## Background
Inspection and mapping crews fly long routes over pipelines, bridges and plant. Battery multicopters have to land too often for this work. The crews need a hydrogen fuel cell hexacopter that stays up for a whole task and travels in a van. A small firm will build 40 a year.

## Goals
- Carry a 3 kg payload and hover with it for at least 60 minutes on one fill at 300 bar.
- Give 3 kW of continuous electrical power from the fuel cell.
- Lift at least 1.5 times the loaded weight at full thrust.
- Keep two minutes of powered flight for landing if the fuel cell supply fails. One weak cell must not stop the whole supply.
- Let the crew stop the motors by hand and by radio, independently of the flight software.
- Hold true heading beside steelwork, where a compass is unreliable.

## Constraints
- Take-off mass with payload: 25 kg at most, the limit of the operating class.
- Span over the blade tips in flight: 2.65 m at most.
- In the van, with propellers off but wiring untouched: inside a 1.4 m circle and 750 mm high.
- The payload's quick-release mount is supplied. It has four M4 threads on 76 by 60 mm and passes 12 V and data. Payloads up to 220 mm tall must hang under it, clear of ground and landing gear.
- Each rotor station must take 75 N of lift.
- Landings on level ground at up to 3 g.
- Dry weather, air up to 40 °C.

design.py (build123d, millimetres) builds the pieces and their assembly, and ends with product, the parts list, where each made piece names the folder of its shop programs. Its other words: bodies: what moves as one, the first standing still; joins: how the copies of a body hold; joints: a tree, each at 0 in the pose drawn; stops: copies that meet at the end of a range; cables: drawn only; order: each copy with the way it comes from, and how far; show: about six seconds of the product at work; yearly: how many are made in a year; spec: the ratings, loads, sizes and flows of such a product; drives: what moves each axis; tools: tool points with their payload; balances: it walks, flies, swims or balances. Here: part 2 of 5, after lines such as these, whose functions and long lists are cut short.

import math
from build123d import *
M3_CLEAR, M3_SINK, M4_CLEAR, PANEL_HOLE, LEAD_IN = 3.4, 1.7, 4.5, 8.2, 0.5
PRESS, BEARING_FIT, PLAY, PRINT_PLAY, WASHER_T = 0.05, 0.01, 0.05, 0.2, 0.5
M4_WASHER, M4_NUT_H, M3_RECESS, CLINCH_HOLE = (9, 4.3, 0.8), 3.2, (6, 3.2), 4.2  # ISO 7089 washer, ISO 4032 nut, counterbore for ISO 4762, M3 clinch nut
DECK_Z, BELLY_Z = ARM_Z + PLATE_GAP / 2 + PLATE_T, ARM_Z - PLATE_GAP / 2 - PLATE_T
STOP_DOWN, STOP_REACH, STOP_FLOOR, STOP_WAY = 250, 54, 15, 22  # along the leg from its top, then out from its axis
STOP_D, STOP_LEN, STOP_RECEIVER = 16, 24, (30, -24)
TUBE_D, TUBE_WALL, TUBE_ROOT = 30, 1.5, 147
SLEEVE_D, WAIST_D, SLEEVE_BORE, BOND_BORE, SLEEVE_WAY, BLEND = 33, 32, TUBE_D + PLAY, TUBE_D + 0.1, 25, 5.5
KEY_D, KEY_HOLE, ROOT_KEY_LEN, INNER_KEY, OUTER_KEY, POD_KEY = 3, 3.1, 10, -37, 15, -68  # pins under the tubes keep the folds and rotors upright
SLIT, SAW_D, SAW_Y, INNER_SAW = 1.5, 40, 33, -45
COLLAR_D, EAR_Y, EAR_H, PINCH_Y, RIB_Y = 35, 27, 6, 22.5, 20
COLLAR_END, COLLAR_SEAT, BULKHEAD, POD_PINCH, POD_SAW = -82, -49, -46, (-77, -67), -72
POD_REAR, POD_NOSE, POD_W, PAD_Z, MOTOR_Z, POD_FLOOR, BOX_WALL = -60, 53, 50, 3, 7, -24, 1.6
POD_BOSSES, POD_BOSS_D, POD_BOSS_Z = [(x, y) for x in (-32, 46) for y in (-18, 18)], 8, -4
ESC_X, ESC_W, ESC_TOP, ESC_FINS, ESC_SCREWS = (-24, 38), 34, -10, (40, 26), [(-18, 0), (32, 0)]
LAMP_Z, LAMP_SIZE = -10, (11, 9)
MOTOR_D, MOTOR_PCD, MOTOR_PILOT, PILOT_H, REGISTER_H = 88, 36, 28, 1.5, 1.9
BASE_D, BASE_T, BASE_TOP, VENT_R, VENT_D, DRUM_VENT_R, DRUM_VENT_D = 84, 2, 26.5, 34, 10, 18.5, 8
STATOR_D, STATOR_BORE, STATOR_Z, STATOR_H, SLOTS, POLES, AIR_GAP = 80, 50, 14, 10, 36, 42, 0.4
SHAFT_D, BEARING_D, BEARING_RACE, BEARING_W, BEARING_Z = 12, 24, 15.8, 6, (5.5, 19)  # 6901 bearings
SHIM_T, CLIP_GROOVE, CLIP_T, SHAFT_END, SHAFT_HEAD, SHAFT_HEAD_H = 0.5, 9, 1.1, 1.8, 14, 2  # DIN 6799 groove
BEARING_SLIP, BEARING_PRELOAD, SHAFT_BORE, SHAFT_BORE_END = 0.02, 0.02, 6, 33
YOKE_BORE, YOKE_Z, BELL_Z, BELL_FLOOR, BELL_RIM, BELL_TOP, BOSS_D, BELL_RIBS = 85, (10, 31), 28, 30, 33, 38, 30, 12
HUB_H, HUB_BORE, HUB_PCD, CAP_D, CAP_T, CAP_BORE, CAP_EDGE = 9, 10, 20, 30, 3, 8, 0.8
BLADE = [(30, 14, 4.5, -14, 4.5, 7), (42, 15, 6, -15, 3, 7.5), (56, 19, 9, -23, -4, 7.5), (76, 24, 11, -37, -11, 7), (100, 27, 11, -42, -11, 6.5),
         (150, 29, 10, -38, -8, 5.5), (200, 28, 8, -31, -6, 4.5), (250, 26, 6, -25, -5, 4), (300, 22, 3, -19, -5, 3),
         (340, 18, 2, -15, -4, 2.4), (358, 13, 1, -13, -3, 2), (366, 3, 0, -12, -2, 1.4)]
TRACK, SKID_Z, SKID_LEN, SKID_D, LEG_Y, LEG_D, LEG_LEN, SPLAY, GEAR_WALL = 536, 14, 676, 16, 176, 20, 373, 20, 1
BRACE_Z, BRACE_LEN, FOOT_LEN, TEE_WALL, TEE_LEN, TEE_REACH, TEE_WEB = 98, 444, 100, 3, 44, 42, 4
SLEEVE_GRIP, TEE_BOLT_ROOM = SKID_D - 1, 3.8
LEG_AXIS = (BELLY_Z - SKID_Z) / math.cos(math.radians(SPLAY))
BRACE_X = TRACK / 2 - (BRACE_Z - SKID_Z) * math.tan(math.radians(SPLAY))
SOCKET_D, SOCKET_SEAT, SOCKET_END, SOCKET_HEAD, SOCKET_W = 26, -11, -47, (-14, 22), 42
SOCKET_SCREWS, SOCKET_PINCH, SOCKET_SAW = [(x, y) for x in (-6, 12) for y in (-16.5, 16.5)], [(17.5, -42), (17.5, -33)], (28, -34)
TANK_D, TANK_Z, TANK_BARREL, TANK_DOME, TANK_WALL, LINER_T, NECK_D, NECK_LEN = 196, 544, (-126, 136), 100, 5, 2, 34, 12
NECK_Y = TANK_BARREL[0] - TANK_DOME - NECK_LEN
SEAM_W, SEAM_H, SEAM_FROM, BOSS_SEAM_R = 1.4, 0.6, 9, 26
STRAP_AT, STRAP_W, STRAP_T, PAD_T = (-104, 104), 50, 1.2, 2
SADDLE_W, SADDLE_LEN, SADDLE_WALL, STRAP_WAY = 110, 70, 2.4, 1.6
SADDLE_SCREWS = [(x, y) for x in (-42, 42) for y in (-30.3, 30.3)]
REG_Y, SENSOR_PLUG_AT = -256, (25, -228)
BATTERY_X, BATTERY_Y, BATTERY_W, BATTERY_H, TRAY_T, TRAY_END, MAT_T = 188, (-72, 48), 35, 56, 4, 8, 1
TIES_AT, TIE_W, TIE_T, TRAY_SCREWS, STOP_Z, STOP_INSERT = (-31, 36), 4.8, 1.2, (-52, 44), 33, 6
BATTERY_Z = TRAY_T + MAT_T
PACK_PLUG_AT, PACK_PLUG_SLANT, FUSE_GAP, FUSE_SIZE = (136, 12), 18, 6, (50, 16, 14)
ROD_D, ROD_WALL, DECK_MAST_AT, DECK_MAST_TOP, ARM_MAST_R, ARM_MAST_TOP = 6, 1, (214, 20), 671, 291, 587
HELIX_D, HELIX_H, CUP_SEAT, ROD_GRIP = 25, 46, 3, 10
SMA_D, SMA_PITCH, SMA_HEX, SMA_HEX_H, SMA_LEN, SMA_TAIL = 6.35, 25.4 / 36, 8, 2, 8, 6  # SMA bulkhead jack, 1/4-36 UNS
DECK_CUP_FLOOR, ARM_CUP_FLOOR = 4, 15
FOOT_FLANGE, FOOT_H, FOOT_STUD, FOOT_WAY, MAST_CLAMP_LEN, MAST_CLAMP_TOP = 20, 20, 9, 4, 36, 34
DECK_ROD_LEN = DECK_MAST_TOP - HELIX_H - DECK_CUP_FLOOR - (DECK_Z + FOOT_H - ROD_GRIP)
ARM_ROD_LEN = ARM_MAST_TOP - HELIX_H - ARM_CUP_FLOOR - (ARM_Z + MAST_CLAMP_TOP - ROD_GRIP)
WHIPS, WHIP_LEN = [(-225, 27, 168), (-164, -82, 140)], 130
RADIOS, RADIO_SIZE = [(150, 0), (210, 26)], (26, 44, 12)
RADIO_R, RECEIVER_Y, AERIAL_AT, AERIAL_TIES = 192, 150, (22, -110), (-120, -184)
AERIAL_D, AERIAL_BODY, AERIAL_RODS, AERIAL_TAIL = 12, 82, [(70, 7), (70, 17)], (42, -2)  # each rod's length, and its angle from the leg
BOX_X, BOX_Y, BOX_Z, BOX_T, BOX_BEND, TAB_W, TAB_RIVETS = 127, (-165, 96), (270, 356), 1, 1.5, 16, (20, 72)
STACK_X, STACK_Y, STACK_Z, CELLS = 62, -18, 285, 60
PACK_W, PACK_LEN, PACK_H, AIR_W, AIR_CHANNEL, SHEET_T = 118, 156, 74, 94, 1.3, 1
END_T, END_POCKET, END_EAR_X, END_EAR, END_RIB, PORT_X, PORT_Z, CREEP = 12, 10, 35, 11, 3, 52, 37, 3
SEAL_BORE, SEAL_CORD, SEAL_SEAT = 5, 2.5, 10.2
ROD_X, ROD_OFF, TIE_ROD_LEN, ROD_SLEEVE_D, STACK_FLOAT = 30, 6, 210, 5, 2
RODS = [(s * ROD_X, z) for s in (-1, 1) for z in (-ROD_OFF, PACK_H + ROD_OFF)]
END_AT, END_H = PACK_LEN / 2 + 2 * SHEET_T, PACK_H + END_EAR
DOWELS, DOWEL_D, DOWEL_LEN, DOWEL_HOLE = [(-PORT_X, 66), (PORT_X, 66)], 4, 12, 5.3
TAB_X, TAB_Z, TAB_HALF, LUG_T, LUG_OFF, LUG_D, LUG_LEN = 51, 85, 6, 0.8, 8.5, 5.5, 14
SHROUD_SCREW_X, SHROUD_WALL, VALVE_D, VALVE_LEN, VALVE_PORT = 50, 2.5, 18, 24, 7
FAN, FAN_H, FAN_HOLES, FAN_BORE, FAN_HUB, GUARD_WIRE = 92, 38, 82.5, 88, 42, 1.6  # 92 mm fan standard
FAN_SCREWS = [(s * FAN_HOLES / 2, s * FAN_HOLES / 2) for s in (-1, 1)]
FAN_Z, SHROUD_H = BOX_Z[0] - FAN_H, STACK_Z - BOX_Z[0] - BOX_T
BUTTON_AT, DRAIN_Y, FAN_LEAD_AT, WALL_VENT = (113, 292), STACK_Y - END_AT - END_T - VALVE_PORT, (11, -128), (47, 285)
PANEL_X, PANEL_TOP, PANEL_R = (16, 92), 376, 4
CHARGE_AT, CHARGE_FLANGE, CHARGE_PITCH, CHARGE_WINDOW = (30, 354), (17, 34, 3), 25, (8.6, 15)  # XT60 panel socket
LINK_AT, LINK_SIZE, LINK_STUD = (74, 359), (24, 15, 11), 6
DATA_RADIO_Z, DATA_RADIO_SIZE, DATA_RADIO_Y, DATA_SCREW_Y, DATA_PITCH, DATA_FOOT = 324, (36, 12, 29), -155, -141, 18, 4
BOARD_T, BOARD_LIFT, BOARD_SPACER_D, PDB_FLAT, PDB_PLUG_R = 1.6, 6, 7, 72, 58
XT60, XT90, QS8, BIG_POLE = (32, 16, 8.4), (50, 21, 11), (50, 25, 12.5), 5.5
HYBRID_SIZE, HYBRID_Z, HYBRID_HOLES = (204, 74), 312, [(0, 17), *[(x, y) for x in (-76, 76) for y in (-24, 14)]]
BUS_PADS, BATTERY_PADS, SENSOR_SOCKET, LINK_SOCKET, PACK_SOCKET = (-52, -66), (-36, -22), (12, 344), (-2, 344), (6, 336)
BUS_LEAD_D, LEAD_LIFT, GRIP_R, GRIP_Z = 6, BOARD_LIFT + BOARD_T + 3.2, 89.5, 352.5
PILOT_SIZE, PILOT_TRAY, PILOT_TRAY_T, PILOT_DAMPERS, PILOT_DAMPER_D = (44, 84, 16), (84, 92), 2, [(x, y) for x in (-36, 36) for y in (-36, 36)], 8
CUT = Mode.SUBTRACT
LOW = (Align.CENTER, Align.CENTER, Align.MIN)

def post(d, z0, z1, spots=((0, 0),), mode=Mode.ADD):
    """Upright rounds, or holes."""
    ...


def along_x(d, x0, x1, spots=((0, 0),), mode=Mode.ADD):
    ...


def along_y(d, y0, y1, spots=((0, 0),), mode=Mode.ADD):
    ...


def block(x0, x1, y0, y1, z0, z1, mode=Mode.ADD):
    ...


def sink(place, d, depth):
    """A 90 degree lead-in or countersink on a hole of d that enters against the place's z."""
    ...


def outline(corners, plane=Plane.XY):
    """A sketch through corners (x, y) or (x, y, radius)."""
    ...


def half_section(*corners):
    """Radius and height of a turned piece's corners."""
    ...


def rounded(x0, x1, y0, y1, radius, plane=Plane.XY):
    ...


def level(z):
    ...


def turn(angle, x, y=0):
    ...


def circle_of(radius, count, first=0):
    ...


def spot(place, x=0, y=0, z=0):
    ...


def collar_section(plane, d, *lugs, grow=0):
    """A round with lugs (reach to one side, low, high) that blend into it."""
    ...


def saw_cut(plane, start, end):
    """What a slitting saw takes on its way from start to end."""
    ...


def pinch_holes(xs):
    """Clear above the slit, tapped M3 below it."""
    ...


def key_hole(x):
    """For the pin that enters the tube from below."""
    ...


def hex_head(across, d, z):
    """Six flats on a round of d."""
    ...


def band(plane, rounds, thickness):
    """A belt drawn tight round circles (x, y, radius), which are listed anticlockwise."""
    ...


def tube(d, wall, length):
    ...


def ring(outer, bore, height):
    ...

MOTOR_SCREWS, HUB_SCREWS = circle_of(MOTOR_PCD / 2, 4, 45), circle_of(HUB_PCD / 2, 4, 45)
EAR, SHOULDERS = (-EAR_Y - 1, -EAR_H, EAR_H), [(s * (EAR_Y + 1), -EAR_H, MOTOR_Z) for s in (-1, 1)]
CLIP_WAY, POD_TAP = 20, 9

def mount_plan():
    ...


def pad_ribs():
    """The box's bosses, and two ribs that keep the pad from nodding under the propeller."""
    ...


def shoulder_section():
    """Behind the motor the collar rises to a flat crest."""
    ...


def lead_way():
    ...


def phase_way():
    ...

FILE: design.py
def make_motor_mount():
    with BuildPart() as part:
        extrude(collar_section(Plane.YZ.offset(COLLAR_END), COLLAR_D, EAR), POD_REAR - COLLAR_END)
        extrude(shoulder_section(), BULKHEAD - POD_REAR, dir=(1, 0, 0))
        block(BULKHEAD, POD_NOSE + 1, -POD_W, POD_W, PAD_Z, MOTOR_Z)
        extrude(mount_plan(), COLLAR_D, both=True, mode=Mode.INTERSECT)
        extrude(pad_ribs(), PAD_Z - POD_BOSS_Z)
        post(3, POD_BOSS_Z, POD_BOSS_Z + POD_TAP, POD_BOSSES, CUT)
        along_x(SLEEVE_BORE, COLLAR_END, COLLAR_SEAT, mode=CUT)
        extrude(lead_way(), BULKHEAD - COLLAR_SEAT, mode=CUT)
        key_hole(POD_KEY)
        sink(Pos(COLLAR_END) * Rot(0, -90, 0), SLEEVE_BORE, LEAD_IN)
        extrude(saw_cut(Plane.XY, (COLLAR_END - SAW_D, -SAW_Y), (POD_SAW, -SAW_Y)), SLIT / 2, both=True, mode=CUT)
        pinch_holes(POD_PINCH)
        post(MOTOR_PILOT + 0.1, MOTOR_Z - REGISTER_H, MOTOR_Z, mode=CUT)  # deeper than the pilot, so that only the flange bears
        post(CLIP_WAY, PAD_Z, MOTOR_Z, mode=CUT)
        post(M4_CLEAR, PAD_Z, MOTOR_Z, MOTOR_SCREWS, CUT)
        extrude(phase_way(), MOTOR_Z - PAD_Z, mode=CUT)
    return part.part


ESC_MID = sum(ESC_X) / 2


def make_controller_box():
    half, floor = POD_W / 2, POD_FLOOR + BOX_WALL
    with BuildPart() as part:
        extrude(rounded(POD_REAR, POD_NOSE, -half, half, 5, level(POD_FLOOR)), PAD_Z - POD_FLOOR)
        fillet(part.faces().sort_by(Axis.Z)[0].edges(), 3)
        extrude(rounded(POD_REAR + BOX_WALL, POD_NOSE - BOX_WALL, BOX_WALL - half, half - BOX_WALL, 3.4, level(floor)), PAD_Z - floor, mode=CUT)
        fillet(part.faces().filter_by(Axis.Z).sort_by(Axis.Z)[1].edges(), 1.4)
        post(9.6, floor - 0.5, POD_BOSS_Z, POD_BOSSES)
        post(6.4, POD_FLOOR, POD_BOSS_Z - 3, POD_BOSSES, CUT)
        post(M3_CLEAR, POD_FLOOR, POD_BOSS_Z, POD_BOSSES, CUT)
        extrude(collar_section(Plane.YZ.offset(POD_REAR), COLLAR_D, *SHOULDERS, grow=0.3), BULKHEAD - POD_REAR + 0.3, mode=CUT)
        extrude(rounded(ESC_MID - ESC_FINS[0] / 2 - 0.4, ESC_MID + ESC_FINS[0] / 2 + 0.4, -ESC_FINS[1] / 2 - 0.4, ESC_FINS[1] / 2 + 0.4, 0.5, level(POD_FLOOR)), BOX_WALL, mode=CUT)
        post(M3_CLEAR, POD_FLOOR, floor, ESC_SCREWS, CUT)
        block(POD_NOSE - BOX_WALL, POD_NOSE, -LAMP_SIZE[0] / 2 - PRINT_PLAY, LAMP_SIZE[0] / 2 + PRINT_PLAY, LAMP_Z - LAMP_SIZE[1] / 2 - PRINT_PLAY, LAMP_Z + LAMP_SIZE[1] / 2 + PRINT_PLAY, CUT)
    return part.part


def make_speed_controller():
    floor = POD_FLOOR + BOX_WALL
    with BuildPart() as part:
        extrude(rounded(*ESC_X, -ESC_W / 2, ESC_W / 2, 3, level(floor)), ESC_TOP - floor)
        with Locations((ESC_MID, 0, POD_FLOOR - 5)):
            with GridLocations(0, (ESC_FINS[1] - 2) / 6, 1, 7):
                Box(ESC_FINS[0], 2, 5 + BOX_WALL, align=LOW)
        post(3, floor, floor + 7, ESC_SCREWS, CUT)
    return part.part


def make_lamp():
    w, h = LAMP_SIZE
    with BuildPart() as part:
        block(-BOX_WALL, -0.4, -w / 2, w / 2, -h / 2, h / 2)
        block(-BOX_WALL - 3, -BOX_WALL, -w / 2 - 3, w / 2 + 3, -h / 2 - 3, h / 2 + 3)
    return part.part


BASE_VENTS, DRUM_VENTS, BASE_TAP = circle_of(VENT_R, 12), circle_of(DRUM_VENT_R, 4), 8
BEARING_LIP, STATOR_SHOULDER = BEARING_Z[1] + BEARING_W, 54


def base_profile():
    """The drum's side from the top down, the underside from the pilot out, and the bore from below."""
    seat, low, bore, top, flange = (STATOR_BORE - PLAY) / 2, MOTOR_Z - PILOT_H, (BEARING_D + BEARING_SLIP) / 2, STATOR_Z + STATOR_H, MOTOR_Z + BASE_T
    drum = [(15, BASE_TOP), (15, top), (seat - LEAD_IN, top), (seat, top - LEAD_IN), (seat, STATOR_Z), (STATOR_SHOULDER / 2, STATOR_Z), (STATOR_SHOULDER / 2, flange), (BASE_D / 2, flange)]
    underside = [(MOTOR_PILOT / 2 - 0.3, low), (MOTOR_PILOT / 2, low + 0.3), (MOTOR_PILOT / 2, MOTOR_Z), (BASE_D / 2, MOTOR_Z)]
    return drum, underside, [(bore + 0.3, low), (bore, low + 0.3), (bore, BEARING_LIP), (10.5, BEARING_LIP), (10.5, BASE_TOP)]


def make_stator_base():
    drum, underside, bore = base_profile()
    with BuildPart() as part:
        revolve(half_section(*drum, *underside[::-1], *bore))
        post(VENT_D, MOTOR_Z, MOTOR_Z + BASE_T, BASE_VENTS, CUT)
        post(DRUM_VENT_D, 0, BASE_TOP, DRUM_VENTS, CUT)
        post(4, MOTOR_Z, MOTOR_Z + BASE_TAP + 3, MOTOR_SCREWS, CUT)
    return part.part


SPACER_RING = (BEARING_D - 0.1, 21, BEARING_Z[1] - BEARING_Z[0] - BEARING_W)


def make_bearing_spacer():
    return ring(*SPACER_RING)


def inner_spacer_profile():
    """The collar in its middle centres it in the outer spacer until the shaft is in."""
    bore, end, collar, height = SHAFT_D / 2 + PLAY, BELL_NOSE / 2, SPACER_RING[1] / 2 - 0.2, SPACER_RING[2] - BEARING_PRELOAD
    return [(bore, 0), (end, 0), (end, 3), (collar, 3), (collar, 4.5), (end, 4.5), (end, height), (bore, height)]


def make_inner_spacer():
    """The shaft is pressed in against an anvil under the lower inner ring, and this carries the force past the balls. It is the shorter of a matched pair, which preloads them."""
    with BuildPart() as part:
        revolve(half_section(*inner_spacer_profile()))
    return part.part


def make_stator():
    with BuildPart() as part:
        with BuildSketch():
            Circle(STATOR_BORE / 2 + 3.5)
            with PolarLocations(STATOR_D / 2 - 6.5, SLOTS):
                Rectangle(12, 2.6)
            with PolarLocations(STATOR_D / 2 - 0.7, SLOTS):
                Rectangle(1.2, 5.4)
            Circle(STATOR_BORE / 2, mode=CUT)
        extrude(amount=STATOR_H)
    return part.part


def make_winding():  # a coil round each tooth
    with BuildPart() as part:
        with Locations((0, 0, -2.5)):
            with PolarLocations(STATOR_D / 2 - 6.5, SLOTS):
                Box(9, 4.8, STATOR_H + 5, align=LOW)
        post(STATOR_BORE + 10, -2.5, -1.3)
        post(STATOR_BORE + 7, -2.5, -1.3, mode=CUT)
        with PolarLocations(STATOR_D / 2 - 6.5, SLOTS):
            Box(12, 2.6, STATOR_H, align=LOW, mode=CUT)
    return part.part


def make_magnet_ring():
    inner = STATOR_D / 2 + AIR_GAP
    with BuildPart() as part:
        post(MOTOR_D, *YOKE_Z)
        post(YOKE_BORE, *YOKE_Z, mode=CUT)
        with Locations((0, 0, STATOR_Z - 1)):
            with PolarLocations((inner + YOKE_BORE / 2 + 0.2) / 2, POLES):
                Box(YOKE_BORE / 2 + 0.2 - inner, 5, STATOR_H + 2, align=LOW)
    return part.part


BELL_POCKET, BELL_VENT, BELL_RIB, VENT_RIB, BELL_NOSE = (17, 41), (20, 28), 2, 5, 15.5
SHAFT_SEAT = BELL_TOP - SHAFT_HEAD_H - 0.2


def bell_sectors(radii, rib, z):
    with BuildSketch(level(z)) as sketch:
        Circle(radii[1])
        Circle(radii[0], mode=CUT)
        for k in range(BELL_RIBS // 2):
            Rectangle(MOTOR_D, rib, rotation=360 / BELL_RIBS * k, mode=CUT)
        fillet(sketch.vertices(), 2.3)
    return sketch.sketch


def bell_profile():
    """The underside from the nose out, the top from the boss out, and the bore from above."""
    spigot, recess = (YOKE_BORE - PLAY) / 2, SHAFT_HEAD / 2 + 0.1
    underside = [(BELL_NOSE / 2, BEARING_LIP), (BELL_NOSE / 2, BELL_Z), (spigot - LEAD_IN, BELL_Z), (spigot, BELL_Z + LEAD_IN), (spigot, YOKE_Z[1]), (MOTOR_D / 2, YOKE_Z[1])]
    top = [(BOSS_D / 2, BELL_TOP), (BOSS_D / 2, BELL_RIM), (MOTOR_D / 2 - LEAD_IN, BELL_RIM), (MOTOR_D / 2, BELL_RIM - LEAD_IN)]
    return underside, top, [(recess, BELL_TOP), (recess, SHAFT_SEAT), (SHAFT_D / 2, SHAFT_SEAT), (SHAFT_D / 2, BEARING_LIP)]


def make_bell():
    underside, top, bore = bell_profile()
    with BuildPart() as part:
        revolve(half_section(*underside, *top[::-1], *bore))
        extrude(bell_sectors(BELL_POCKET, BELL_RIB, BELL_FLOOR), BELL_RIM - BELL_FLOOR, mode=CUT)
        extrude(bell_sectors(BELL_VENT, VENT_RIB, BELL_Z), BELL_FLOOR - BELL_Z, mode=CUT)
        post(3, BELL_Z, BELL_TOP, HUB_SCREWS, CUT)
    return part.part


SHAFT_TOP, CLIP_Z, SHAFT_LEAD, PILOT_ROOT = BELL_TOP + HUB_H - 1, BEARING_Z[0] - SHIM_T, 0.3, 0.6


def make_motor_shaft():
    journal, seat, pilot, bore = (SHAFT_D + BEARING_FIT) / 2, (SHAFT_D + PRESS) / 2, (HUB_BORE - PLAY) / 2, SHAFT_BORE / 2
    with BuildPart() as part:
        revolve(half_section((0, SHAFT_END), (journal - SHAFT_LEAD, SHAFT_END), (journal, SHAFT_END + SHAFT_LEAD), (journal, CLIP_Z - CLIP_T - PLAY), (CLIP_GROOVE / 2, CLIP_Z - CLIP_T - PLAY), (CLIP_GROOVE / 2, CLIP_Z), (journal, CLIP_Z),
                             (journal, BEARING_LIP), (seat, BEARING_LIP + 1), (seat, SHAFT_SEAT), (SHAFT_HEAD / 2, SHAFT_SEAT), (SHAFT_HEAD / 2, SHAFT_SEAT + SHAFT_HEAD_H), (pilot, SHAFT_SEAT + SHAFT_HEAD_H, PILOT_ROOT),
                             (pilot, SHAFT_TOP - LEAD_IN), (pilot - LEAD_IN, SHAFT_TOP), (0, SHAFT_TOP)))
        revolve(half_section((0, SHAFT_END), (bore, SHAFT_END), (bore, SHAFT_BORE_END), (0, SHAFT_BORE_END + bore * math.tan(math.radians(20)))), mode=CUT)
    return part.part


def make_hub_cap():
    with BuildPart() as part:
        post(CAP_D, 0, CAP_T)
        chamfer(part.edges().sort_by(Axis.Z)[-1], CAP_EDGE)
        post(CAP_BORE, 0, CAP_T, mode=CUT)
        post(M3_CLEAR, 0, CAP_T, HUB_SCREWS, CUT)
        for x, y in HUB_SCREWS:
            sink(Pos(x, y, CAP_T), M3_CLEAR, M3_SINK)
    return part.part


def blade_section(radius, lead_y, lead_z, trail_y, trail_z, thick):
    """A cambered aerofoil, which fills out to an oval at the root."""
    nose, tail = Vector(lead_y, lead_z), Vector(trail_y, trail_z)
    chord, foil = tail - nose, min(1, (radius - BLADE[0][0]) / 50)
    up = Vector(chord.Y, -chord.X).normalized()
    points = []
    for k in range(14):
        angle = math.tau * k / 14
        along = (1 - math.cos(angle)) / 2
        height = math.sin(angle) * thick / 2 * (1 + 0.6 * foil * math.cos(angle)) + foil * 0.12 * chord.length * along * (1 - along)
        points.append(nose + chord * along + up * height)
    with BuildSketch(Plane.YZ.offset(radius)) as sketch:
        with BuildLine():
            Spline(points, periodic=True)
        make_face()
    return sketch.sketch


def make_propeller_ccw():
    """29 x 10 inch, in one piece."""
    with BuildPart() as blade:
        loft([blade_section(*row) for row in BLADE])
    with BuildPart() as part:
        extrude(outline([(0, -21, 60), (40, -16, 5), (40, 16, 5), (0, 21, 60), (-40, 16, 5), (-40, -16, 5)]), HUB_H)
        with PolarLocations(0, 2):
            add(blade.part)
        post(HUB_BORE, 0, HUB_H, mode=CUT)
        sink(Rot(180, 0, 0), HUB_BORE, LEAD_IN)
        post(3.2, 0, HUB_H, HUB_SCREWS, CUT)
    return part.part


def make_propeller_cw():
    other_hand = make_propeller_ccw()
    with BuildPart() as part:
        mirror(other_hand, Plane.XZ)
    return part.part


# ---------------------------------------------------------------- landing gear
SOCKET_FACE = Rot(0, SPLAY, 0)


def socket_head():
    return rounded(*SOCKET_HEAD, -SOCKET_W / 2, SOCKET_W / 2, 3, level(SOCKET_SEAT))


def socket_collar():
    return collar_section(level(SOCKET_END), SOCKET_D, (SOCKET_HEAD[1], -EAR_H, EAR_H))


def make_leg_socket():
    """z runs up the leg; the origin lies in the face that meets the bottom plate."""
    with BuildPart() as part:
        extrude(socket_head(), 20)
        split(bisect_by=Plane(SOCKET_FACE), keep=Keep.BOTTOM)
        extrude(socket_collar(), SOCKET_SEAT - SOCKET_END)
        post(LEG_D + PLAY, SOCKET_END, SOCKET_SEAT, mode=CUT)
        sink(Pos(0, 0, SOCKET_END) * Rot(180, 0, 0), LEG_D + PLAY, LEAD_IN)
        extrude(saw_cut(Plane.XZ, (SOCKET_SAW[0], SOCKET_END - SAW_D), SOCKET_SAW), SLIT / 2, both=True, mode=CUT)
        along_y(M3_CLEAR, 0, EAR_H + 1, SOCKET_PINCH, CUT)
        along_y(3, -EAR_H - 1, 0, SOCKET_PINCH, CUT)
        with Locations(SOCKET_FACE):
            post(4, -20, 0, SOCKET_SCREWS, CUT)
    return part.part


def make_leg():
    return tube(LEG_D, GEAR_WALL, LEG_LEN)


def make_skid():
    return tube(SKID_D, GEAR_WALL, SKID_LEN)


def make_brace():
    return tube(SKID_D, GEAR_WALL, BRACE_LEN)


def make_skid_sleeve():
    return ring(2 * SKID_Z, SLEEVE_GRIP, FOOT_LEN)


def tee_bolts(through, branch, angle):
    """One in each crotch, as x and z."""
    x, off = through / 2 + TEE_WALL + TEE_BOLT_ROOM, branch / 2 + TEE_WALL + TEE_BOLT_ROOM
    return [(x, (x * math.cos(math.radians(angle)) + s * off) / math.sin(math.radians(angle))) for s in (-1, 1)]


def tee(through, branch, angle, floor, reach=TEE_REACH):
    """One tube runs through along z, the other stands on a floor in the branch; two bolts draw the slit shut on both."""
    bolts, r = tee_bolts(through, branch, angle), branch / 2 + TEE_WALL
    axis = Plane(origin=(0, 0, 0), x_dir=(0, 1, 0), z_dir=(math.sin(math.radians(angle)), 0, math.cos(math.radians(angle))))
    with BuildPart() as part:
        post(through + 2 * TEE_WALL, -TEE_LEN / 2, TEE_LEN / 2)
        chamfer(part.edges().filter_by(GeomType.CIRCLE), 1)
        with Locations(Location(axis)):
            Cone(through / 2 + 1.5, r, 8, align=LOW)
            post(2 * r, 8, reach)
        extrude(outline([(2, bolts[0][1] - 3.8), (bolts[0][0] + 4, bolts[0][1] - 3.8, 3.8), (bolts[1][0] + 4, bolts[1][1] + 3.8, 3.8), (2, min(bolts[1][1] + 3.8, TEE_LEN / 2 - 1))], Plane.XZ), TEE_WEB, both=True)
        post(through + PRINT_PLAY, -TEE_LEN, TEE_LEN, mode=CUT)
        with Locations(Location(axis)):
            post(branch + PRINT_PLAY, floor, reach, mode=CUT)
            sink(Pos(0, 0, reach), branch + PRINT_PLAY, 0.8)
        block(0, 2 * TEE_REACH, -0.6, 0.6, -TEE_LEN, TEE_LEN, CUT)
        along_y(M3_CLEAR, -TEE_WEB, TEE_WEB, bolts, CUT)
    return part.part


SKID_TEE, BRACE_TEE, STOP_TEE = (SKID_D, LEG_D, 90), (LEG_D, SKID_D, 90 - SPLAY), (LEG_D, STOP_D, 90)


def make_skid_tee():
    return tee(*SKID_TEE, LEG_AXIS + SOCKET_SEAT - LEG_LEN)


def make_brace_tee():
    return tee(*BRACE_TEE, BRACE_X - BRACE_LEN / 2)


def make_stop_tee():
    """It grips the stop button's barrel; the lead leaves through a hole in its side."""
    with BuildPart() as part:
        add(tee(*STOP_TEE, STOP_FLOOR, STOP_REACH))
        along_y(5, -TEE_REACH, 0, [(STOP_WAY, 0)], CUT)
    return part.part


# ---------------------------------------------------------------- cylinder and regulator
TANK_UP, STRAP_BEND = TANK_Z - DECK_Z, 6
STRAP_ROUNDS = [(s * (SADDLE_W / 2 - STRAP_BEND), STRAP_WAY + STRAP_BEND, STRAP_BEND) for s in (-1, 1)] + [(0, TANK_UP, TANK_D / 2)]


def tank_section(inset):
    r, dome = TANK_D / 2 - inset, TANK_DOME - inset
    with BuildSketch() as sketch:
        with BuildLine():
            EllipticalCenterArc((0, TANK_BARREL[0]), r, dome, start_angle=270, arc_size=90)
            Line((r, TANK_BARREL[0]), (r, TANK_BARREL[1]))
            EllipticalCenterArc((0, TANK_BARREL[1]), r, dome, start_angle=0, arc_size=90)
            Line((0, TANK_BARREL[1] + dome), (0, TANK_BARREL[0] - dome))
        make_face()
    return sketch.sketch


def make_cylinder():
    """Carbon wrap and liner as one wall, with an M18 x 1.5 neck. The guard on the valve's dome has four seams between two beads."""
    r, rim = TANK_D / 2, TANK_BARREL[0] - SEAM_FROM
    boss = TANK_BARREL[0] - TANK_DOME * math.sqrt(1 - (BOSS_SEAM_R / r) ** 2)
    with BuildSketch() as seam:
        add(tank_section(-SEAM_H))
        with Locations((BOSS_SEAM_R, rim)):
            Rectangle(r, r, align=(Align.MIN, Align.MAX), mode=Mode.INTERSECT)
    with BuildPart() as part:
        revolve(tank_section(0), Axis.Y)
        for k in range(4):
            extrude(Rot(0, 90 * k, 0) * seam.sketch, SEAM_W / 2, both=True)
        along_y(TANK_D + 2 * SEAM_H, rim - SEAM_W, rim + SEAM_W)
        along_y(2 * BOSS_SEAM_R + 2 * SEAM_W, boss - 2 * SEAM_H, boss + 2)
        revolve(tank_section(TANK_WALL + LINER_T), Axis.Y, mode=CUT)
        along_y(NECK_D, NECK_Y, NECK_Y + 26)
        along_y(18, NECK_Y, NECK_Y + 26, mode=CUT)
    return part.part


REG_D, REG_HALF, REG_Z, SENSOR_LEN, GAUGE_AT, GAUGE_D, GAUGE_H = 28, 17, (-30, 13), 10, (-31, -244.5, 6.5), 26, 14
PORT_D, GAUGE_PORT, PORT_LEN, SIDE_PORT_Z = 10, 5, 7, -7  # M10 x 1 and M5 ports
OUTLET_LEN, OUTLET_Y, BRANCH_AT, BRANCH_LEN = 51, (-10, 6.5), (-30, -10), 8
OUTLET, RELIEF = Pos(-REG_HALF, REG_Y, SIDE_PORT_Z), Pos(REG_HALF, REG_Y, SIDE_PORT_Z) * Rot(0, 90, 0)
BRANCH = Pos(BRANCH_AT[0], sum(OUTLET_Y) / 2, BRANCH_AT[1]) * Rot(0, -135, 0)
REG_PORTS = [(Pos(0, REG_Y, REG_Z[1]), PORT_D), (OUTLET * Rot(0, -90, 0), PORT_D), (RELIEF, PORT_D), (Pos(*GAUGE_AT), GAUGE_PORT)]


def make_regulator():
    """An upright barrel on a hexagon at the neck, with a ribbed spring cap below, a boss for each port and a shelf for the gauge."""
    r, (low, top), (x, y, z) = REG_D / 2, REG_Z, GAUGE_AT
    ribs = [(r + out, low + up + rise) for up in (4, 8) for out, rise in ((1, 0), (0, 0), (0, 1.5), (1, 1.5))]
    with BuildPart() as part:
        barrel = half_section((0, low), (r - 2, low), (r + 1, low + 2), *ribs, (r + 1, low + 12), (r - 2, low + 12), (r - 2, low + 14), (r, low + 14), (r, top - 5), (r - 4, top - 2), (r - 4, top), (0, top))
        revolve(Pos(0, REG_Y) * barrel, Axis((0, REG_Y, 0), (0, 0, 1)))
        extrude(Plane.XZ.offset(-NECK_Y) * hex_head(27, 30, 0), 6)
        along_y(20, REG_Y, NECK_Y)
        along_y(18, NECK_Y, NECK_Y + 16)
        along_x(15, -REG_HALF, REG_HALF, [(REG_Y, SIDE_PORT_Z)])
        extrude(rounded(x - 5, 0, y - 4.5, y + 4.5, 4, level(z - 11)), 11)
        extrude(Plane.XZ.offset(-REG_Y) * Pos(0, -2) * hex_head(11, 12, 0), r + 3)  # burst disc
        along_y(4, REG_Y - r - 3, REG_Y - r, [(0, -2)], CUT)
        extrude(Pos(0, REG_Y) * hex_head(12, 13, low - 4), 4)  # pressure sensor
        post(8, low - SENSOR_LEN, low, [(0, REG_Y)])
        along_y(5, REG_Y, NECK_Y + 16, mode=CUT)
        along_x(4, -REG_HALF, REG_HALF, [(REG_Y, SIDE_PORT_Z)], CUT)
        along_x(2, x, 0, [(y, 0)], CUT)
        post(3, SIDE_PORT_Z, top, [(0, REG_Y)], CUT)
        for place, d in REG_PORTS:
            with Locations(place):
                post(d, -PORT_LEN - 2, 0, mode=CUT)
    return part.part


def make_relief_valve():
    """It is open to the cylinder ahead of the shut-off valve; in a fire its bulb bursts and lets the gas out."""
    with BuildPart() as part:
        post(PORT_D, -PORT_LEN, 0)
        extrude(hex_head(14, 16, 0), 6)
        post(11, 6, 14)
        post(4, -PORT_LEN, 2, mode=CUT)
        post(4, 8, 14, mode=CUT)
    return part.part


def make_fill_coupling():
    with BuildPart() as part:
        revolve(half_section((0, -PORT_LEN), (PORT_D / 2, -PORT_LEN), (PORT_D / 2, 0), (9, 0), (9, 2), (11, 2), (11, 16, 4), (2, 16), (2, 14), (0, 14)))
    return part.part


def make_gauge():
    """Its stem is below; its cap runs out in a tab."""
    r = GAUGE_D / 2
    with BuildPart() as part:
        revolve(half_section((0, -PORT_LEN), (GAUGE_PORT / 2, -PORT_LEN), (GAUGE_PORT / 2, 0), (r, 0, 2), (r, GAUGE_H, 1), (2, GAUGE_H), (2, GAUGE_H - 1), (0, GAUGE_H - 1)))
        extrude(outline([turn(-85, r - 1), (*turn(-38, r + 8), 2), turn(9, r - 1)], level(GAUGE_H - 4)), 4)
    return part.part


def make_long_outlet():
    """A wedge that swivels on its stud, with a push-in port in its nose, a tapped one under it and a sunk release button in its face; one piece."""
    (x, z), (front, rear) = BRANCH_AT, OUTLET_Y
    side = [(0, -8), (0, 9), (-7, 13), (-OUTLET_LEN, 5), (-OUTLET_LEN, -5), (x - 5, z + 5), (x + 5, z - 5), (-9, z - 5)]
    with BuildPart() as part:
        extrude(outline([(u, v, 2.5) for u, v in side], Plane.XZ.offset(-rear)), rear - front, dir=(0, -1, 0))
        fillet(part.faces().filter_by(Axis.Y).edges(), 1.2)
        along_x(PORT_D, 0, PORT_LEN)
        along_x(4, -OUTLET_LEN, PORT_LEN, mode=CUT)
        along_y(6, front, front + 3, [(-24, 1)], CUT)
        with Locations(BRANCH):
            post(PORT_D, -PORT_LEN - 2, 0, mode=CUT)
            post(4, -2 * PORT_LEN, 0, mode=CUT)
    return part.part


def make_short_outlet():
    """Push-in fitting for 6 mm hose."""
    with BuildPart() as part:
        revolve(half_section((2, -PORT_LEN), (PORT_D / 2, -PORT_LEN), (PORT_D / 2, 0), (6, 0), (6, BRANCH_LEN - 5), (4.5, BRANCH_LEN - 2), (4.5, BRANCH_LEN), (2, BRANCH_LEN)))
    return part.part


def make_saddle():
    half, r, y = SADDLE_W / 2, TANK_D / 2 + PAD_T, STRAP_W / 2 + 0.5
    with BuildPart() as part:
        extrude(outline([(-half, STRAP_WAY, STRAP_BEND), (half, STRAP_WAY, STRAP_BEND), (half, 40), (-half, 40)], Plane.XZ), SADDLE_LEN / 2, both=True)
        along_y(2 * r, -SADDLE_LEN, SADDLE_LEN, [(0, TANK_UP)], CUT)
        with BuildSketch(Plane.XZ) as windows:
            with Locations(*[(x, 20 + STRAP_WAY + SADDLE_WALL) for x in (-23, 0, 23)]):
                Rectangle(23 - SADDLE_WALL, 40)
            with Locations(*[(s * 44.5, 30) for s in (-1, 1)]):
                Rectangle(15, 36)
            with Locations((0, TANK_UP)):
                Circle(r + SADDLE_WALL, mode=CUT)
            fillet(windows.vertices(), 2)
        extrude(amount=SADDLE_LEN, both=True, mode=CUT)
        for s in (-1, 1):
            block(-half + STRAP_BEND, half - STRAP_BEND, min(s * y, s * SADDLE_LEN / 2), max(s * y, s * SADDLE_LEN / 2), 0, STRAP_WAY)
        post(5, 0, 9.5, SADDLE_SCREWS, CUT)
    return part.part


PAD_ANGLE = 62


def make_saddle_pad():
    with BuildPart() as part:
        with BuildSketch(Plane.XY):
            with Locations((TANK_D / 2 + PAD_T / 2, 0)):
                Rectangle(PAD_T, STRAP_W)
        revolve(axis=Axis.Y, revolution_arc=PAD_ANGLE)
    return part.part


def make_strap():
    with BuildPart() as part:
        extrude(band(Plane.XZ, STRAP_ROUNDS, STRAP_T), STRAP_W / 2, both=True)
        with Locations(Pos(0, 0, TANK_UP) * Rot(0, 105, 0) * Pos(0, 0, TANK_D / 2 + 0.6)):
            Box(30, STRAP_W + 6, 8, align=LOW)  # cam buckle
    return part.part


def make_sensor_plug():
    with BuildPart() as part:
        revolve(half_section((0, -FOOT_STUD), (4, -FOOT_STUD), (4, 0), (6.5, 0), (6.5, 3), (5.5, 3), (5.5, 20, 1.5), (0, 20)))
    return part.part

# ---------------------------------------------------------------- batteries, masts and aerials
def make_battery():
    with BuildPart() as part:
        block(-BATTERY_W / 2, BATTERY_W / 2, *BATTERY_Y, 0, BATTERY_H)
        fillet(part.edges().filter_by(Axis.Y), 3)
    return part.part


def make_battery_tray():
    half = BATTERY_W / 2
    with BuildPart() as part:
        block(-half, half, BATTERY_Y[0] - TRAY_END, BATTERY_Y[1] + 2, 0, TRAY_T)
        extrude(outline([(-half, 0), (half, 0), (half, BATTERY_Z + BATTERY_H, 3), (-half, BATTERY_Z + BATTERY_H, 3)], Plane.XZ.offset(-BATTERY_Y[0])), TRAY_END, dir=(0, -1, 0))
        for y in TIES_AT:
            block(-half, half, y - TIE_W / 2 - 0.5, y + TIE_W / 2 + 0.5, 0, TIE_T + 0.4, CUT)
        extrude(rounded(-11, 11, -22, 27, 5), TRAY_T, mode=CUT)
        post(M3_CLEAR, 0, TRAY_T, [(0, y) for y in TRAY_SCREWS], CUT)
        for y in TRAY_SCREWS:
            sink(Pos(0, y, TRAY_T), M3_CLEAR, 1.9)
        along_y(5, BATTERY_Y[0] - TRAY_END, BATTERY_Y[0] - TRAY_END + STOP_INSERT + 0.8, [(0, STOP_Z)], CUT)
    return part.part


def make_battery_mat():
    with BuildPart() as part:
        extrude(rounded(1 - BATTERY_W / 2, BATTERY_W / 2 - 1, *BATTERY_Y, 3), MAT_T)
    return part.part


def make_battery_tie():
    x, low, high = BATTERY_W / 2, TIE_T + 0.4, BATTERY_Z + BATTERY_H
    with BuildPart() as part:
        extrude(band(Plane.XZ, [(0.1 - x, low + 0.1, 0.1), (x - 0.1, low + 0.1, 0.1), (x - 3, high - 3, 3), (3 - x, high - 3, 3)], TIE_T), TIE_W / 2, both=True)
        block(2, 9, -3.8, 3.8, high + 0.6, high + 4.5)
    return part.part


def make_deck_mast():
    return tube(ROD_D, ROD_WALL, DECK_ROD_LEN)


def make_arm_mast():
    return tube(ROD_D, ROD_WALL, ARM_ROD_LEN)


def foot_profile():
    """The stud is M8 x 0.75."""
    return [(FOOT_WAY / 2, -FOOT_STUD), (3.5, -FOOT_STUD), (4, 0.5 - FOOT_STUD), (4, -2), (3.4, -2), (3.4, 0), (FOOT_FLANGE / 2, 0), (FOOT_FLANGE / 2, 2), (7, 3), (7, 8), (4.5, 11), (4.5, FOOT_H),
            (ROD_D / 2 + PLAY, FOOT_H), (ROD_D / 2 + PLAY, FOOT_H - ROD_GRIP), (FOOT_WAY / 2, FOOT_H - ROD_GRIP)]


def make_mast_foot():
    with BuildPart() as part:
        revolve(half_section(*foot_profile()))
    return part.part


MAST_PINCH = (-10, 10)


def make_mast_clamp():
    half = MAST_CLAMP_LEN / 2
    with BuildPart() as part:
        along_x(COLLAR_D, -half, half)
        extrude(rounded(-half + 2, half - 2, -EAR_Y, -12, 3), TEE_WEB, both=True)
        post(11, 12, MAST_CLAMP_TOP)
        with Locations((0, 0, 14)):
            Cone(10, 5.5, 10, align=LOW)
        along_x(TUBE_D + PRINT_PLAY, -half, half, mode=CUT)
        post(ROD_D + PRINT_PLAY, MAST_CLAMP_TOP - ROD_GRIP, MAST_CLAMP_TOP, mode=CUT)
        sink(Pos(0, 0, MAST_CLAMP_TOP), ROD_D + PRINT_PLAY, LEAD_IN)
        block(-half, half, -EAR_Y, 0, -SLIT / 2, SLIT / 2, CUT)
        post(M3_CLEAR, -TEE_WEB, TEE_WEB, [(x, -PINCH_Y) for x in MAST_PINCH], CUT)
    return part.part


COAX_OUT = 9


def cup(d, depth, floor, lead_way):
    """z = 0 is the aerial's seat, with a pocket for the hexagon of its SMA jack. The jack's thin lead and MMCX plug go down through lead_way."""
    with BuildPart() as part:
        revolve(half_section((0, -depth), (d / 2 - 3, -depth), (d / 2, 3 - depth), (d / 2, -2), (HELIX_D / 2 + 1.4, CUP_SEAT), (HELIX_D / 2 + PRINT_PLAY, CUP_SEAT), (HELIX_D / 2 + PRINT_PLAY, 0), (0, 0)))
        post(ROD_D + PRINT_PLAY, -depth, -floor, mode=CUT)
        extrude(key_socket(SMA_HEX + PRINT_PLAY, 0, SMA_HEX_H), SMA_HEX_H, mode=CUT)
        extrude(outline(lead_way, Plane.XZ), FOOT_WAY / 2, both=True, mode=CUT)
    return part.part


def make_deck_cup():
    half = FOOT_WAY / 2
    return cup(29, 11, DECK_CUP_FLOOR, [(half, 0), (half, -DECK_CUP_FLOOR), (-half, -DECK_CUP_FLOOR), (-half, 0)])


def make_arm_cup():
    half, depth = FOOT_WAY / 2, 22
    return cup(33, depth, ARM_CUP_FLOOR, [(half, 0), (half, -8.5), (4 - COAX_OUT, -13.5), (4 - COAX_OUT, -depth), (-3 - COAX_OUT, -depth), (-3 - COAX_OUT, -12), (-half, -4), (-half, 0)])


def make_aerial_jack():
    with BuildPart() as part:
        post(3, -SMA_TAIL, -SMA_HEX_H)
        extrude(key_socket(SMA_HEX, 0, SMA_HEX_H), SMA_HEX_H)
        post(SMA_D, 0, SMA_LEN)
    return part.part


def make_helix_aerial():
    with BuildPart() as part:
        revolve(half_section((0, 0), (HELIX_D / 2, 0), (HELIX_D / 2 - 0.5, HELIX_H, 2), (0, HELIX_H)))
        post(SMA_D, 0, SMA_LEN + 1, mode=CUT)
    return part.part


def make_whip_aerial():
    with BuildPart() as part:
        post(SMA_D, 0, FOOT_STUD)
        post(10, -10, 0)
        with Locations((0, 0, -12)):
            Sphere(5.5)
        with Locations(Pos(0, 0, -12) * Rot(0, 132, 0)):
            Cone(4, 2.8, WHIP_LEN, align=LOW)
    return part.part


def make_leg_aerial():
    """Two saddle feet stand it off the leg. Its rod bends out at two knuckles; a short counterpoise hangs from the lower one."""
    r, (upper, lower) = AERIAL_D / 2, AERIAL_RODS
    knuckle = Pos(0, 0, -AERIAL_BODY)
    elbow = Pos(spot(knuckle * Rot(0, 180 - upper[1], 0), z=upper[0]))
    with BuildPart() as part:
        revolve(half_section((0, -AERIAL_BODY), (4, -AERIAL_BODY), (r, 4 - AERIAL_BODY), (r, 0, 2), (3, 0), (3, 8), (0, 8)))
        for z in AERIAL_TIES:
            block(LEG_D / 2 - 2 - AERIAL_AT[0], 0, -4, 4, z - AERIAL_AT[1] - 3, z - AERIAL_AT[1] + 3)
        post(LEG_D, -AERIAL_BODY, 0, [(-AERIAL_AT[0], 0)], CUT)
        for place, ball in ((knuckle, 4.8), (elbow, 3.6)):
            with Locations(place):
                Sphere(ball)
        for place, (length, angle), root, tip in ((knuckle, upper, 3.8, 2.8), (elbow, lower, 2.4, 3), (elbow, AERIAL_TAIL, 2, 1.2)):
            with Locations(place * Rot(0, 180 - angle, 0)):
                Cone(root, tip, length, align=LOW)
    return part.part


def make_leg_tie():
    with BuildPart() as part:
        extrude(band(Plane.XY, [(0, 0, LEG_D / 2), (AERIAL_AT[0], 0, AERIAL_D / 2)], TIE_T), TIE_W / 2, both=True)
        block(-3, 3, LEG_D / 2 + 0.6, LEG_D / 2 + 4.5, -3.5, 3.5)
    return part.part


def cased(x, y, z):
    with BuildPart() as part:
        extrude(rounded(-x / 2, x / 2, -y / 2, y / 2, 2), z)
        chamfer(part.faces().sort_by(Axis.Z)[-1].edges(), 0.8)
    return part.part


def make_flight_controller():
    return cased(*PILOT_SIZE)


def make_radio():
    return cased(*RADIO_SIZE)


def make_satellite_receiver():
    return cased(56, 40, 14)


def plug_pair(length, width, height):
    """Mated along x; the chamfered side is its key."""
    with BuildPart() as part:
        extrude(outline([(-width / 2, 0), (width / 2 - 2.5, 0), (width / 2, 2.5), (width / 2, height - 2.5), (width / 2 - 2.5, height), (-width / 2, height)], Plane.YZ), length)
        for x in (0.12, 0.5, 0.88):
            block(x * length - 0.6, x * length + 0.6, -width, width, height - 0.6, height, CUT)
    return part.part


def make_xt60():
    return plug_pair(*XT60)


def make_xt90():
    return plug_pair(*XT90)


def make_qs8():
    return plug_pair(*QS8)


def make_battery_fuse():
    return cased(*FUSE_SIZE)


# ---------------------------------------------------------------- fuel cell module
PORTS = [(-PORT_X, PORT_Z), (PORT_X, PORT_Z)]
FANS = [(s * STACK_X, STACK_Y + t * FAN / 2) for s in (-1, 1) for t in (-1, 1)]
SHROUD_SCREWS = [(s * SHROUD_SCREW_X, t * (END_AT + END_T / 2)) for s in (-1, 1) for t in (-1, 1)]
DRAINS = [(s * STACK_X + s * PORT_X, DRAIN_Y) for s in (-1, 1)]
GROMMETS = DRAINS + [(s * FAN_LEAD_AT[0], FAN_LEAD_AT[1]) for s in (-1, 1)]
END_TAP, SLOT_CELLS = 8, 5
SLOT_PITCH, AIR_SLOT = PACK_LEN * SLOT_CELLS / CELLS, SLOT_CELLS * AIR_CHANNEL


def make_cell_pack():
    """70 cm2 a cell. Its 1,250 W of heat warm 0.055 m3/s of air by 20 K."""
    with BuildPart() as part:
        block(-PACK_W / 2, PACK_W / 2, -PACK_LEN / 2, PACK_LEN / 2, 0, PACK_H)
        with GridLocations(0, SLOT_PITCH, 1, CELLS // SLOT_CELLS):
            Box(AIR_W, AIR_SLOT, PACK_H, align=LOW, mode=CUT)
        along_y(5, -PACK_LEN / 2, PACK_LEN / 2 - 1, PORTS, CUT)
        along_y(DOWEL_D + 0.1, -PACK_LEN / 2, DOWEL_HOLE - PACK_LEN / 2, DOWELS, CUT)
        along_y(DOWEL_D + 0.1, PACK_LEN / 2 - DOWEL_HOLE, PACK_LEN / 2, DOWELS, CUT)
        along_x(2, -PORT_X, PORT_X, [(PACK_LEN / 2 - SLOT_PITCH, PORT_Z)], CUT)
    return part.part


def end_outline(plane, wider=0, higher=0):
    """The cells' face, with an ear above and one below for the tie rods."""
    x, ear, low, high = PACK_W / 2 + wider, END_EAR_X + wider, -higher, PACK_H + higher
    side = [(ear, -END_EAR, 4), (ear, low, 5.5 - higher), (x, low, 2), (x, high, 2), (ear, high, 5.5 - higher), (ear, END_H, 4)]
    return outline(side + [(-u, v, r) for u, v, r in side[::-1]], plane)


def end_pockets():
    """Between ribs along the rods' lines and across them."""
    with BuildSketch(Plane.XZ.offset(-END_T)) as sketch:
        with Locations((0, PACK_H / 2)):
            Rectangle(PACK_W - 2 * END_RIB, PACK_H - 2 * END_RIB)
            Rectangle(PACK_W, END_RIB, mode=CUT)
            Rectangle(END_RIB, PACK_H, mode=CUT)
            with GridLocations(2 * ROD_X, 0, 2, 1):
                Rectangle(2 * END_RIB, PACK_H, mode=CUT)
        with Locations((0, -END_EAR / 2 + 1.5), (0, PACK_H + END_EAR / 2 - 1.5)):
            with GridLocations(ROD_X - 1, 0, 2, 1):
                Rectangle(ROD_X - 11, END_EAR - END_RIB)
        with Locations(*PORTS):
            Circle(7.5, mode=CUT)
        with Locations(*DOWELS, *[(s * SHROUD_SCREW_X, 6) for s in (-1, 1)]):
            Rectangle(12, 12, mode=CUT)
        offset(amount=-3.2, kind=Kind.INTERSECTION)
        offset(amount=3.2)
    return sketch.sketch


def end_plate(ported):
    """y = 0 faces the cells. The rods span its short side, so that it bows little more than 0.1 under their 6 kN."""
    with BuildPart() as part:
        extrude(end_outline(Plane.XZ), END_T, dir=(0, 1, 0))
        extrude(end_pockets(), END_POCKET, dir=(0, -1, 0), mode=CUT)
        along_y(M4_CLEAR, 0, END_T, RODS, CUT)
        along_y(DOWEL_D + 0.1, 0, DOWEL_HOLE, DOWELS, CUT)
        post(4, END_H - END_TAP - 3, END_H, [(0, END_T / 2)], CUT)
        post(3, 0, END_TAP + 2, [(s * SHROUD_SCREW_X, END_T / 2) for s in (-1, 1)], CUT)
        if ported:
            along_y(5, 0, END_T, PORTS, CUT)
    return part.part


def make_port_plate():
    return end_plate(True)


def make_back_plate():
    return end_plate(False)


def make_collector():
    """Its tab stands clear above the end plate's shoulder."""
    half, left, right, top = PACK_W / 2, TAB_X - TAB_HALF, TAB_X + TAB_HALF, TAB_Z + TAB_HALF
    with BuildPart() as part:
        extrude(outline([(-half, 0), (half, 0), (half, PACK_H), (right, PACK_H, 1), (right, top, 3), (left, top, 3), (left, PACK_H, 1), (-half, PACK_H)]), SHEET_T)
        post(SEAL_SEAT, 0, SHEET_T, PORTS, CUT)
        post(DOWEL_D + PRINT_PLAY, 0, SHEET_T, DOWELS, CUT)
        post(M4_CLEAR, 0, SHEET_T, [(TAB_X, TAB_Z)], CUT)
    return part.part


def make_insulator():
    """It stands proud of the collector all round, for 4 mm of creepage or more."""
    with BuildPart() as part:
        extrude(end_outline(Plane.XY, CREEP - SHEET_T, CREEP), SHEET_T)
        post(SEAL_SEAT, 0, SHEET_T, PORTS, CUT)
        post(DOWEL_D + PRINT_PLAY, 0, SHEET_T, DOWELS, CUT)
        post(ROD_SLEEVE_D + PRINT_PLAY, 0, SHEET_T, RODS, CUT)
    return part.part


def make_terminal_lug():
    """Its ring lies on the tab at y = 0; the barrel is bent up beside the nut."""
    with BuildPart() as part:
        along_y(9, 0, LUG_T)
        block(-LUG_OFF, 0, 0, LUG_T, -2.5, 2.5)
        along_y(LUG_D, 0, LUG_LEN, [(-LUG_OFF, 0)])
        along_y(4.3, 0, LUG_T, mode=CUT)
    return part.part


def make_terminal_boot():
    """It grips the lug's barrel, and covers tab, screw and nut."""
    left, right, high, wall = -LUG_OFF - LUG_D / 2 - 0.5, TAB_HALF + 0.5, TAB_HALF + 0.5, 1.2
    with BuildPart() as part:
        extrude(rounded(left - wall, right + wall, -4 - wall, 10 + wall, 2, level(-high)), 2 * high + wall)
        block(left, right, -4, 10, -high, high, CUT)
        along_y(LUG_D - 0.2, 10, LUG_LEN, [(-LUG_OFF, 0)], CUT)
    return part.part


def make_locating_pin():
    """Of acetal, so that the end plate stays insulated from the cells."""
    with BuildPart() as part:
        post(DOWEL_D, 0, DOWEL_LEN)
        chamfer(part.edges().filter_by(GeomType.CIRCLE), LEAD_IN)
    return part.part


def make_port_seal():
    """Squeezed by a fifth between the cells and the port plate."""
    with BuildPart() as part:
        Torus((SEAL_BORE + SEAL_CORD) / 2, SEAL_CORD / 2)
    return part.part


def make_valve():
    """Normally shut, with an M5 stud on -z. Its hose port is on a sealed ring that swivels, and is turned to +x once the stud is tight; one piece."""
    with BuildPart() as part:
        revolve(half_section((0, -7), (2.5, -7), (2.5, 0), (6, 0), (6, 2), (7.5, 2), (7.5, 12), (6, 12), (6, 12.5), (VALVE_D / 2, 12.5), (VALVE_D / 2, VALVE_LEN, 1), (0, VALVE_LEN)))
        along_x(9, 0, 14, [(0, VALVE_PORT)])
        post(2.5, -7, VALVE_PORT + 1, mode=CUT)
        along_x(2.5, 0, 14, [(0, VALVE_PORT)], CUT)
    return part.part


def make_shroud():
    """It seals the cells' outlet face to the fans. Its rear screws lie in slots, and slip as the stack settles."""
    half, x, y, wall = END_AT + END_T, PACK_W / 2, PACK_LEN / 2 - 1, SHROUD_WALL
    screws = [(u, v + t * FAN / 2) for t in (-1, 1) for u, v in FAN_SCREWS]
    with BuildPart() as part:
        extrude(rounded(-x, x, -half - 1, half + 1, 3), wall)
        extrude(rounded(-x, x, -y, y, 3), SHROUD_H)
        extrude(rounded(wall - x, x - wall, wall - y, y - wall, 2, level(wall)), SHROUD_H, mode=CUT)
        post(8, 0, SHROUD_H - 2, screws)
        for u in (-SHROUD_SCREW_X, SHROUD_SCREW_X):
            block(u - 5, u + 5, -half - 1, -END_AT - 0.5, 0, SHROUD_H)
            block(u - 5, u + 5, END_AT + STACK_FLOAT, half + 1, 0, SHROUD_H)
        with BuildSketch():
            with Locations((0, -FAN / 2), (0, FAN / 2)):
                Circle(FAN_BORE / 2)
            Rectangle(PACK_W, 2 * (y - wall), mode=Mode.INTERSECT)
        extrude(amount=wall, mode=CUT)
        for s in (-1, 1):
            block(s * ROD_X - 3, s * ROD_X + 3, -y, y, SHROUD_H - ROD_OFF - 3, SHROUD_H, CUT)
            block(s * ROD_X - 4, s * ROD_X + 4, half - STACK_FLOAT, half + 1, 0, wall, CUT)
        post(2.7, 0, SHROUD_H - 2, screws, CUT)
        for d, depth in ((M3_CLEAR, SHROUD_H), (6, SHROUD_H - 5)):
            post(d, 0, depth, SHROUD_SCREWS[0::2], CUT)
            with BuildSketch():
                with Locations(*[(u, v - 1) for u, v in SHROUD_SCREWS[1::2]]):
                    SlotCenterToCenter(2 * STACK_FLOAT + 2, d, rotation=90)
            extrude(amount=depth, mode=CUT)
    return part.part


def make_fan_frame():
    """Its struts are on the outlet side, below."""
    with BuildPart() as part:
        extrude(rounded(-FAN / 2, FAN / 2, -FAN / 2, FAN / 2, 4), FAN_H)
        post(FAN_BORE, 0, FAN_H, mode=CUT)
        post(FAN_HUB, 0, 4)
        for a in (45, 135):
            Box(FAN_BORE + 2, 4, 4, rotation=(0, 0, a), align=LOW)
        post(8, 4, 24)
        post(4.3, 0, FAN_H, circle_of(FAN_HOLES / math.sqrt(2), 4, 45), CUT)
    return part.part


def make_fan_rotor():
    with BuildPart() as part:
        post(FAN_HUB, 5, FAN_H - 2)
        with PolarLocations(0, 7):
            with Locations(Pos(30, 0, 21) * Rot(55, 0, 0)):
                Box(23, 30, 1.4)
        post(8 + PLAY, 5, 24 + PLAY, mode=CUT)
    return part.part


def make_fan_guard():  # its wire is drawn square
    eyes = circle_of(FAN_HOLES / math.sqrt(2), 4, 45)
    with BuildPart() as part:
        with BuildSketch():
            for r in range(43, 10, -7):
                Circle(r + GUARD_WIRE / 2)
                Circle(r - GUARD_WIRE / 2, mode=CUT)
            for a in (45, 135):
                Rectangle(FAN_HOLES * math.sqrt(2), GUARD_WIRE, rotation=a)
            with Locations(*eyes):
                Circle(3.8)
                Circle(2.15, mode=CUT)
        extrude(amount=GUARD_WIRE)
    return part.part


def channel_section(plane, low, high, depth):
    """A U of sheet from low to high, open toward +y."""
    t, r = BOX_T, BOX_BEND
    return outline([(low, depth), (low, 0, r + t), (high, 0, r + t), (high, depth), (high - t, depth), (high - t, t, r), (low + t, t, r), (low + t, depth)], plane)


BOX_H, BOX_KNEE, BOX_INSET, TAB_FOOT = BOX_Z[1] - BOX_Z[0], BOX_BEND + BOX_T, 3, 8
RIVET_HOLE, FAN_SCREW_HOLE, DRAIN_HOLE = 3.1, 4, 9
TAB_OUT, RIVET_IN = BOX_X + BOX_T, 9.5
WALL_GRIPS = [sum(pads) / 2 for pads in (BUS_PADS, BATTERY_PADS)]
WALL_HOLES = [(-x, HYBRID_Z + y - BOX_Z[0]) for x, y in HYBRID_HOLES] + [(x, GRIP_Z - BOX_Z[0]) for x in WALL_GRIPS] + [(s * WALL_VENT[0], WALL_VENT[1] - BOX_Z[0]) for s in (-1, 1)]
CHARGE_SCREWS = [(CHARGE_AT[0], CHARGE_AT[1] + s * CHARGE_PITCH / 2) for s in (-1, 1)]
DATA_SCREWS = [(DATA_SCREW_Y, DATA_RADIO_Z + s * DATA_PITCH / 2) for s in (-1, 1)]


def over_floor(*spots):
    return [(u, z - BOX_Z[0]) for u, z in spots]


def make_housing():
    """z = 0 is its underside. The end walls' tabs wrap the side walls and are riveted to them; the front wall rises to a panel for the connectors."""
    (front, rear), inset = BOX_Y, BOX_INSET
    with BuildPart() as part:
        extrude(channel_section(Plane.XZ.offset(-front - inset), -BOX_X, BOX_X, BOX_H), rear - front - 2 * inset, dir=(0, 1, 0))
        extrude(channel_section(Plane.YZ, front, rear, BOX_H), BOX_X - inset, both=True)
        for y, s in ((front, 1), (rear, -1)):
            extrude(channel_section(Plane(origin=(0, y, TAB_FOOT), x_dir=(s, 0, 0)), -TAB_OUT, TAB_OUT, TAB_W), BOX_H - TAB_FOOT, dir=(0, 0, 1))
            along_x(RIVET_HOLE, -TAB_OUT, TAB_OUT, [(y + s * RIVET_IN, z) for z in TAB_RIVETS], CUT)
        post(FAN_BORE, 0, BOX_T, FANS, CUT)
        post(FAN_SCREW_HOLE, 0, BOX_T, [(x + u, y + v) for x, y in FANS for u, v in FAN_SCREWS], CUT)
        post(DRAIN_HOLE, 0, BOX_T, GROMMETS, CUT)
        along_y(M3_CLEAR, front, front + BOX_T, WALL_HOLES, CUT)
        extrude(rounded(*PANEL_X, BOX_H - 2 * PANEL_R, PANEL_TOP - BOX_Z[0], PANEL_R, Plane.XZ.offset(-front)), BOX_T, dir=(0, 1, 0))
        along_y(PANEL_HOLE, front, front + BOX_T, over_floor(BUTTON_AT, LINK_AT), CUT)
        along_y(CLINCH_HOLE, front, front + BOX_T, over_floor(*CHARGE_SCREWS), CUT)
        along_x(CLINCH_HOLE, BOX_X - BOX_T, BOX_X, over_floor(*DATA_SCREWS), CUT)
        with Locations((CHARGE_AT[0], front, CHARGE_AT[1] - BOX_Z[0])):
            Box(CHARGE_WINDOW[0], 4 * BOX_T, CHARGE_WINDOW[1], mode=CUT)
    return part.part


def make_charge_socket():
    """z = 0 lies on the wall. It is drawn with its cap on; one piece."""
    (w, h, t), (x, y) = CHARGE_FLANGE, [size / 2 - PRINT_PLAY for size in CHARGE_WINDOW]
    with BuildPart() as part:
        extrude(rounded(-w / 2, w / 2, -h / 2, h / 2, 5), t)
        extrude(outline([(-6.5, -9, 1.5), (6.5, -9, 1.5), (6.5, 6), (3.5, 9), (-3.5, 9), (-6.5, 6)]), t + 7)
        chamfer(part.faces().sort_by(Axis.Z)[-1].edges(), 1)
        block(-x, x, -y, y, -BOARD_LIFT, 0)
        post(M3_CLEAR, 0, t, [(0, s * CHARGE_PITCH / 2) for s in (-1, 1)], CUT)
    return part.part


def make_link_plug():
    """An angled plug on its panel socket, with a latch on top and the lead going down; one piece."""
    w, h, t = LINK_SIZE
    with BuildPart() as part:
        add(cased(w, h, t))
        block(-4, 4, h / 2, h / 2 + 2.5, 2, t - 2)
        with Locations((0, 0, t)):
            with GridLocations(5, 0, 4, 1):
                Box(1.5, h - 5, 1.2, mode=CUT)
        post(8, -LINK_STUD, 0)
    return part.part
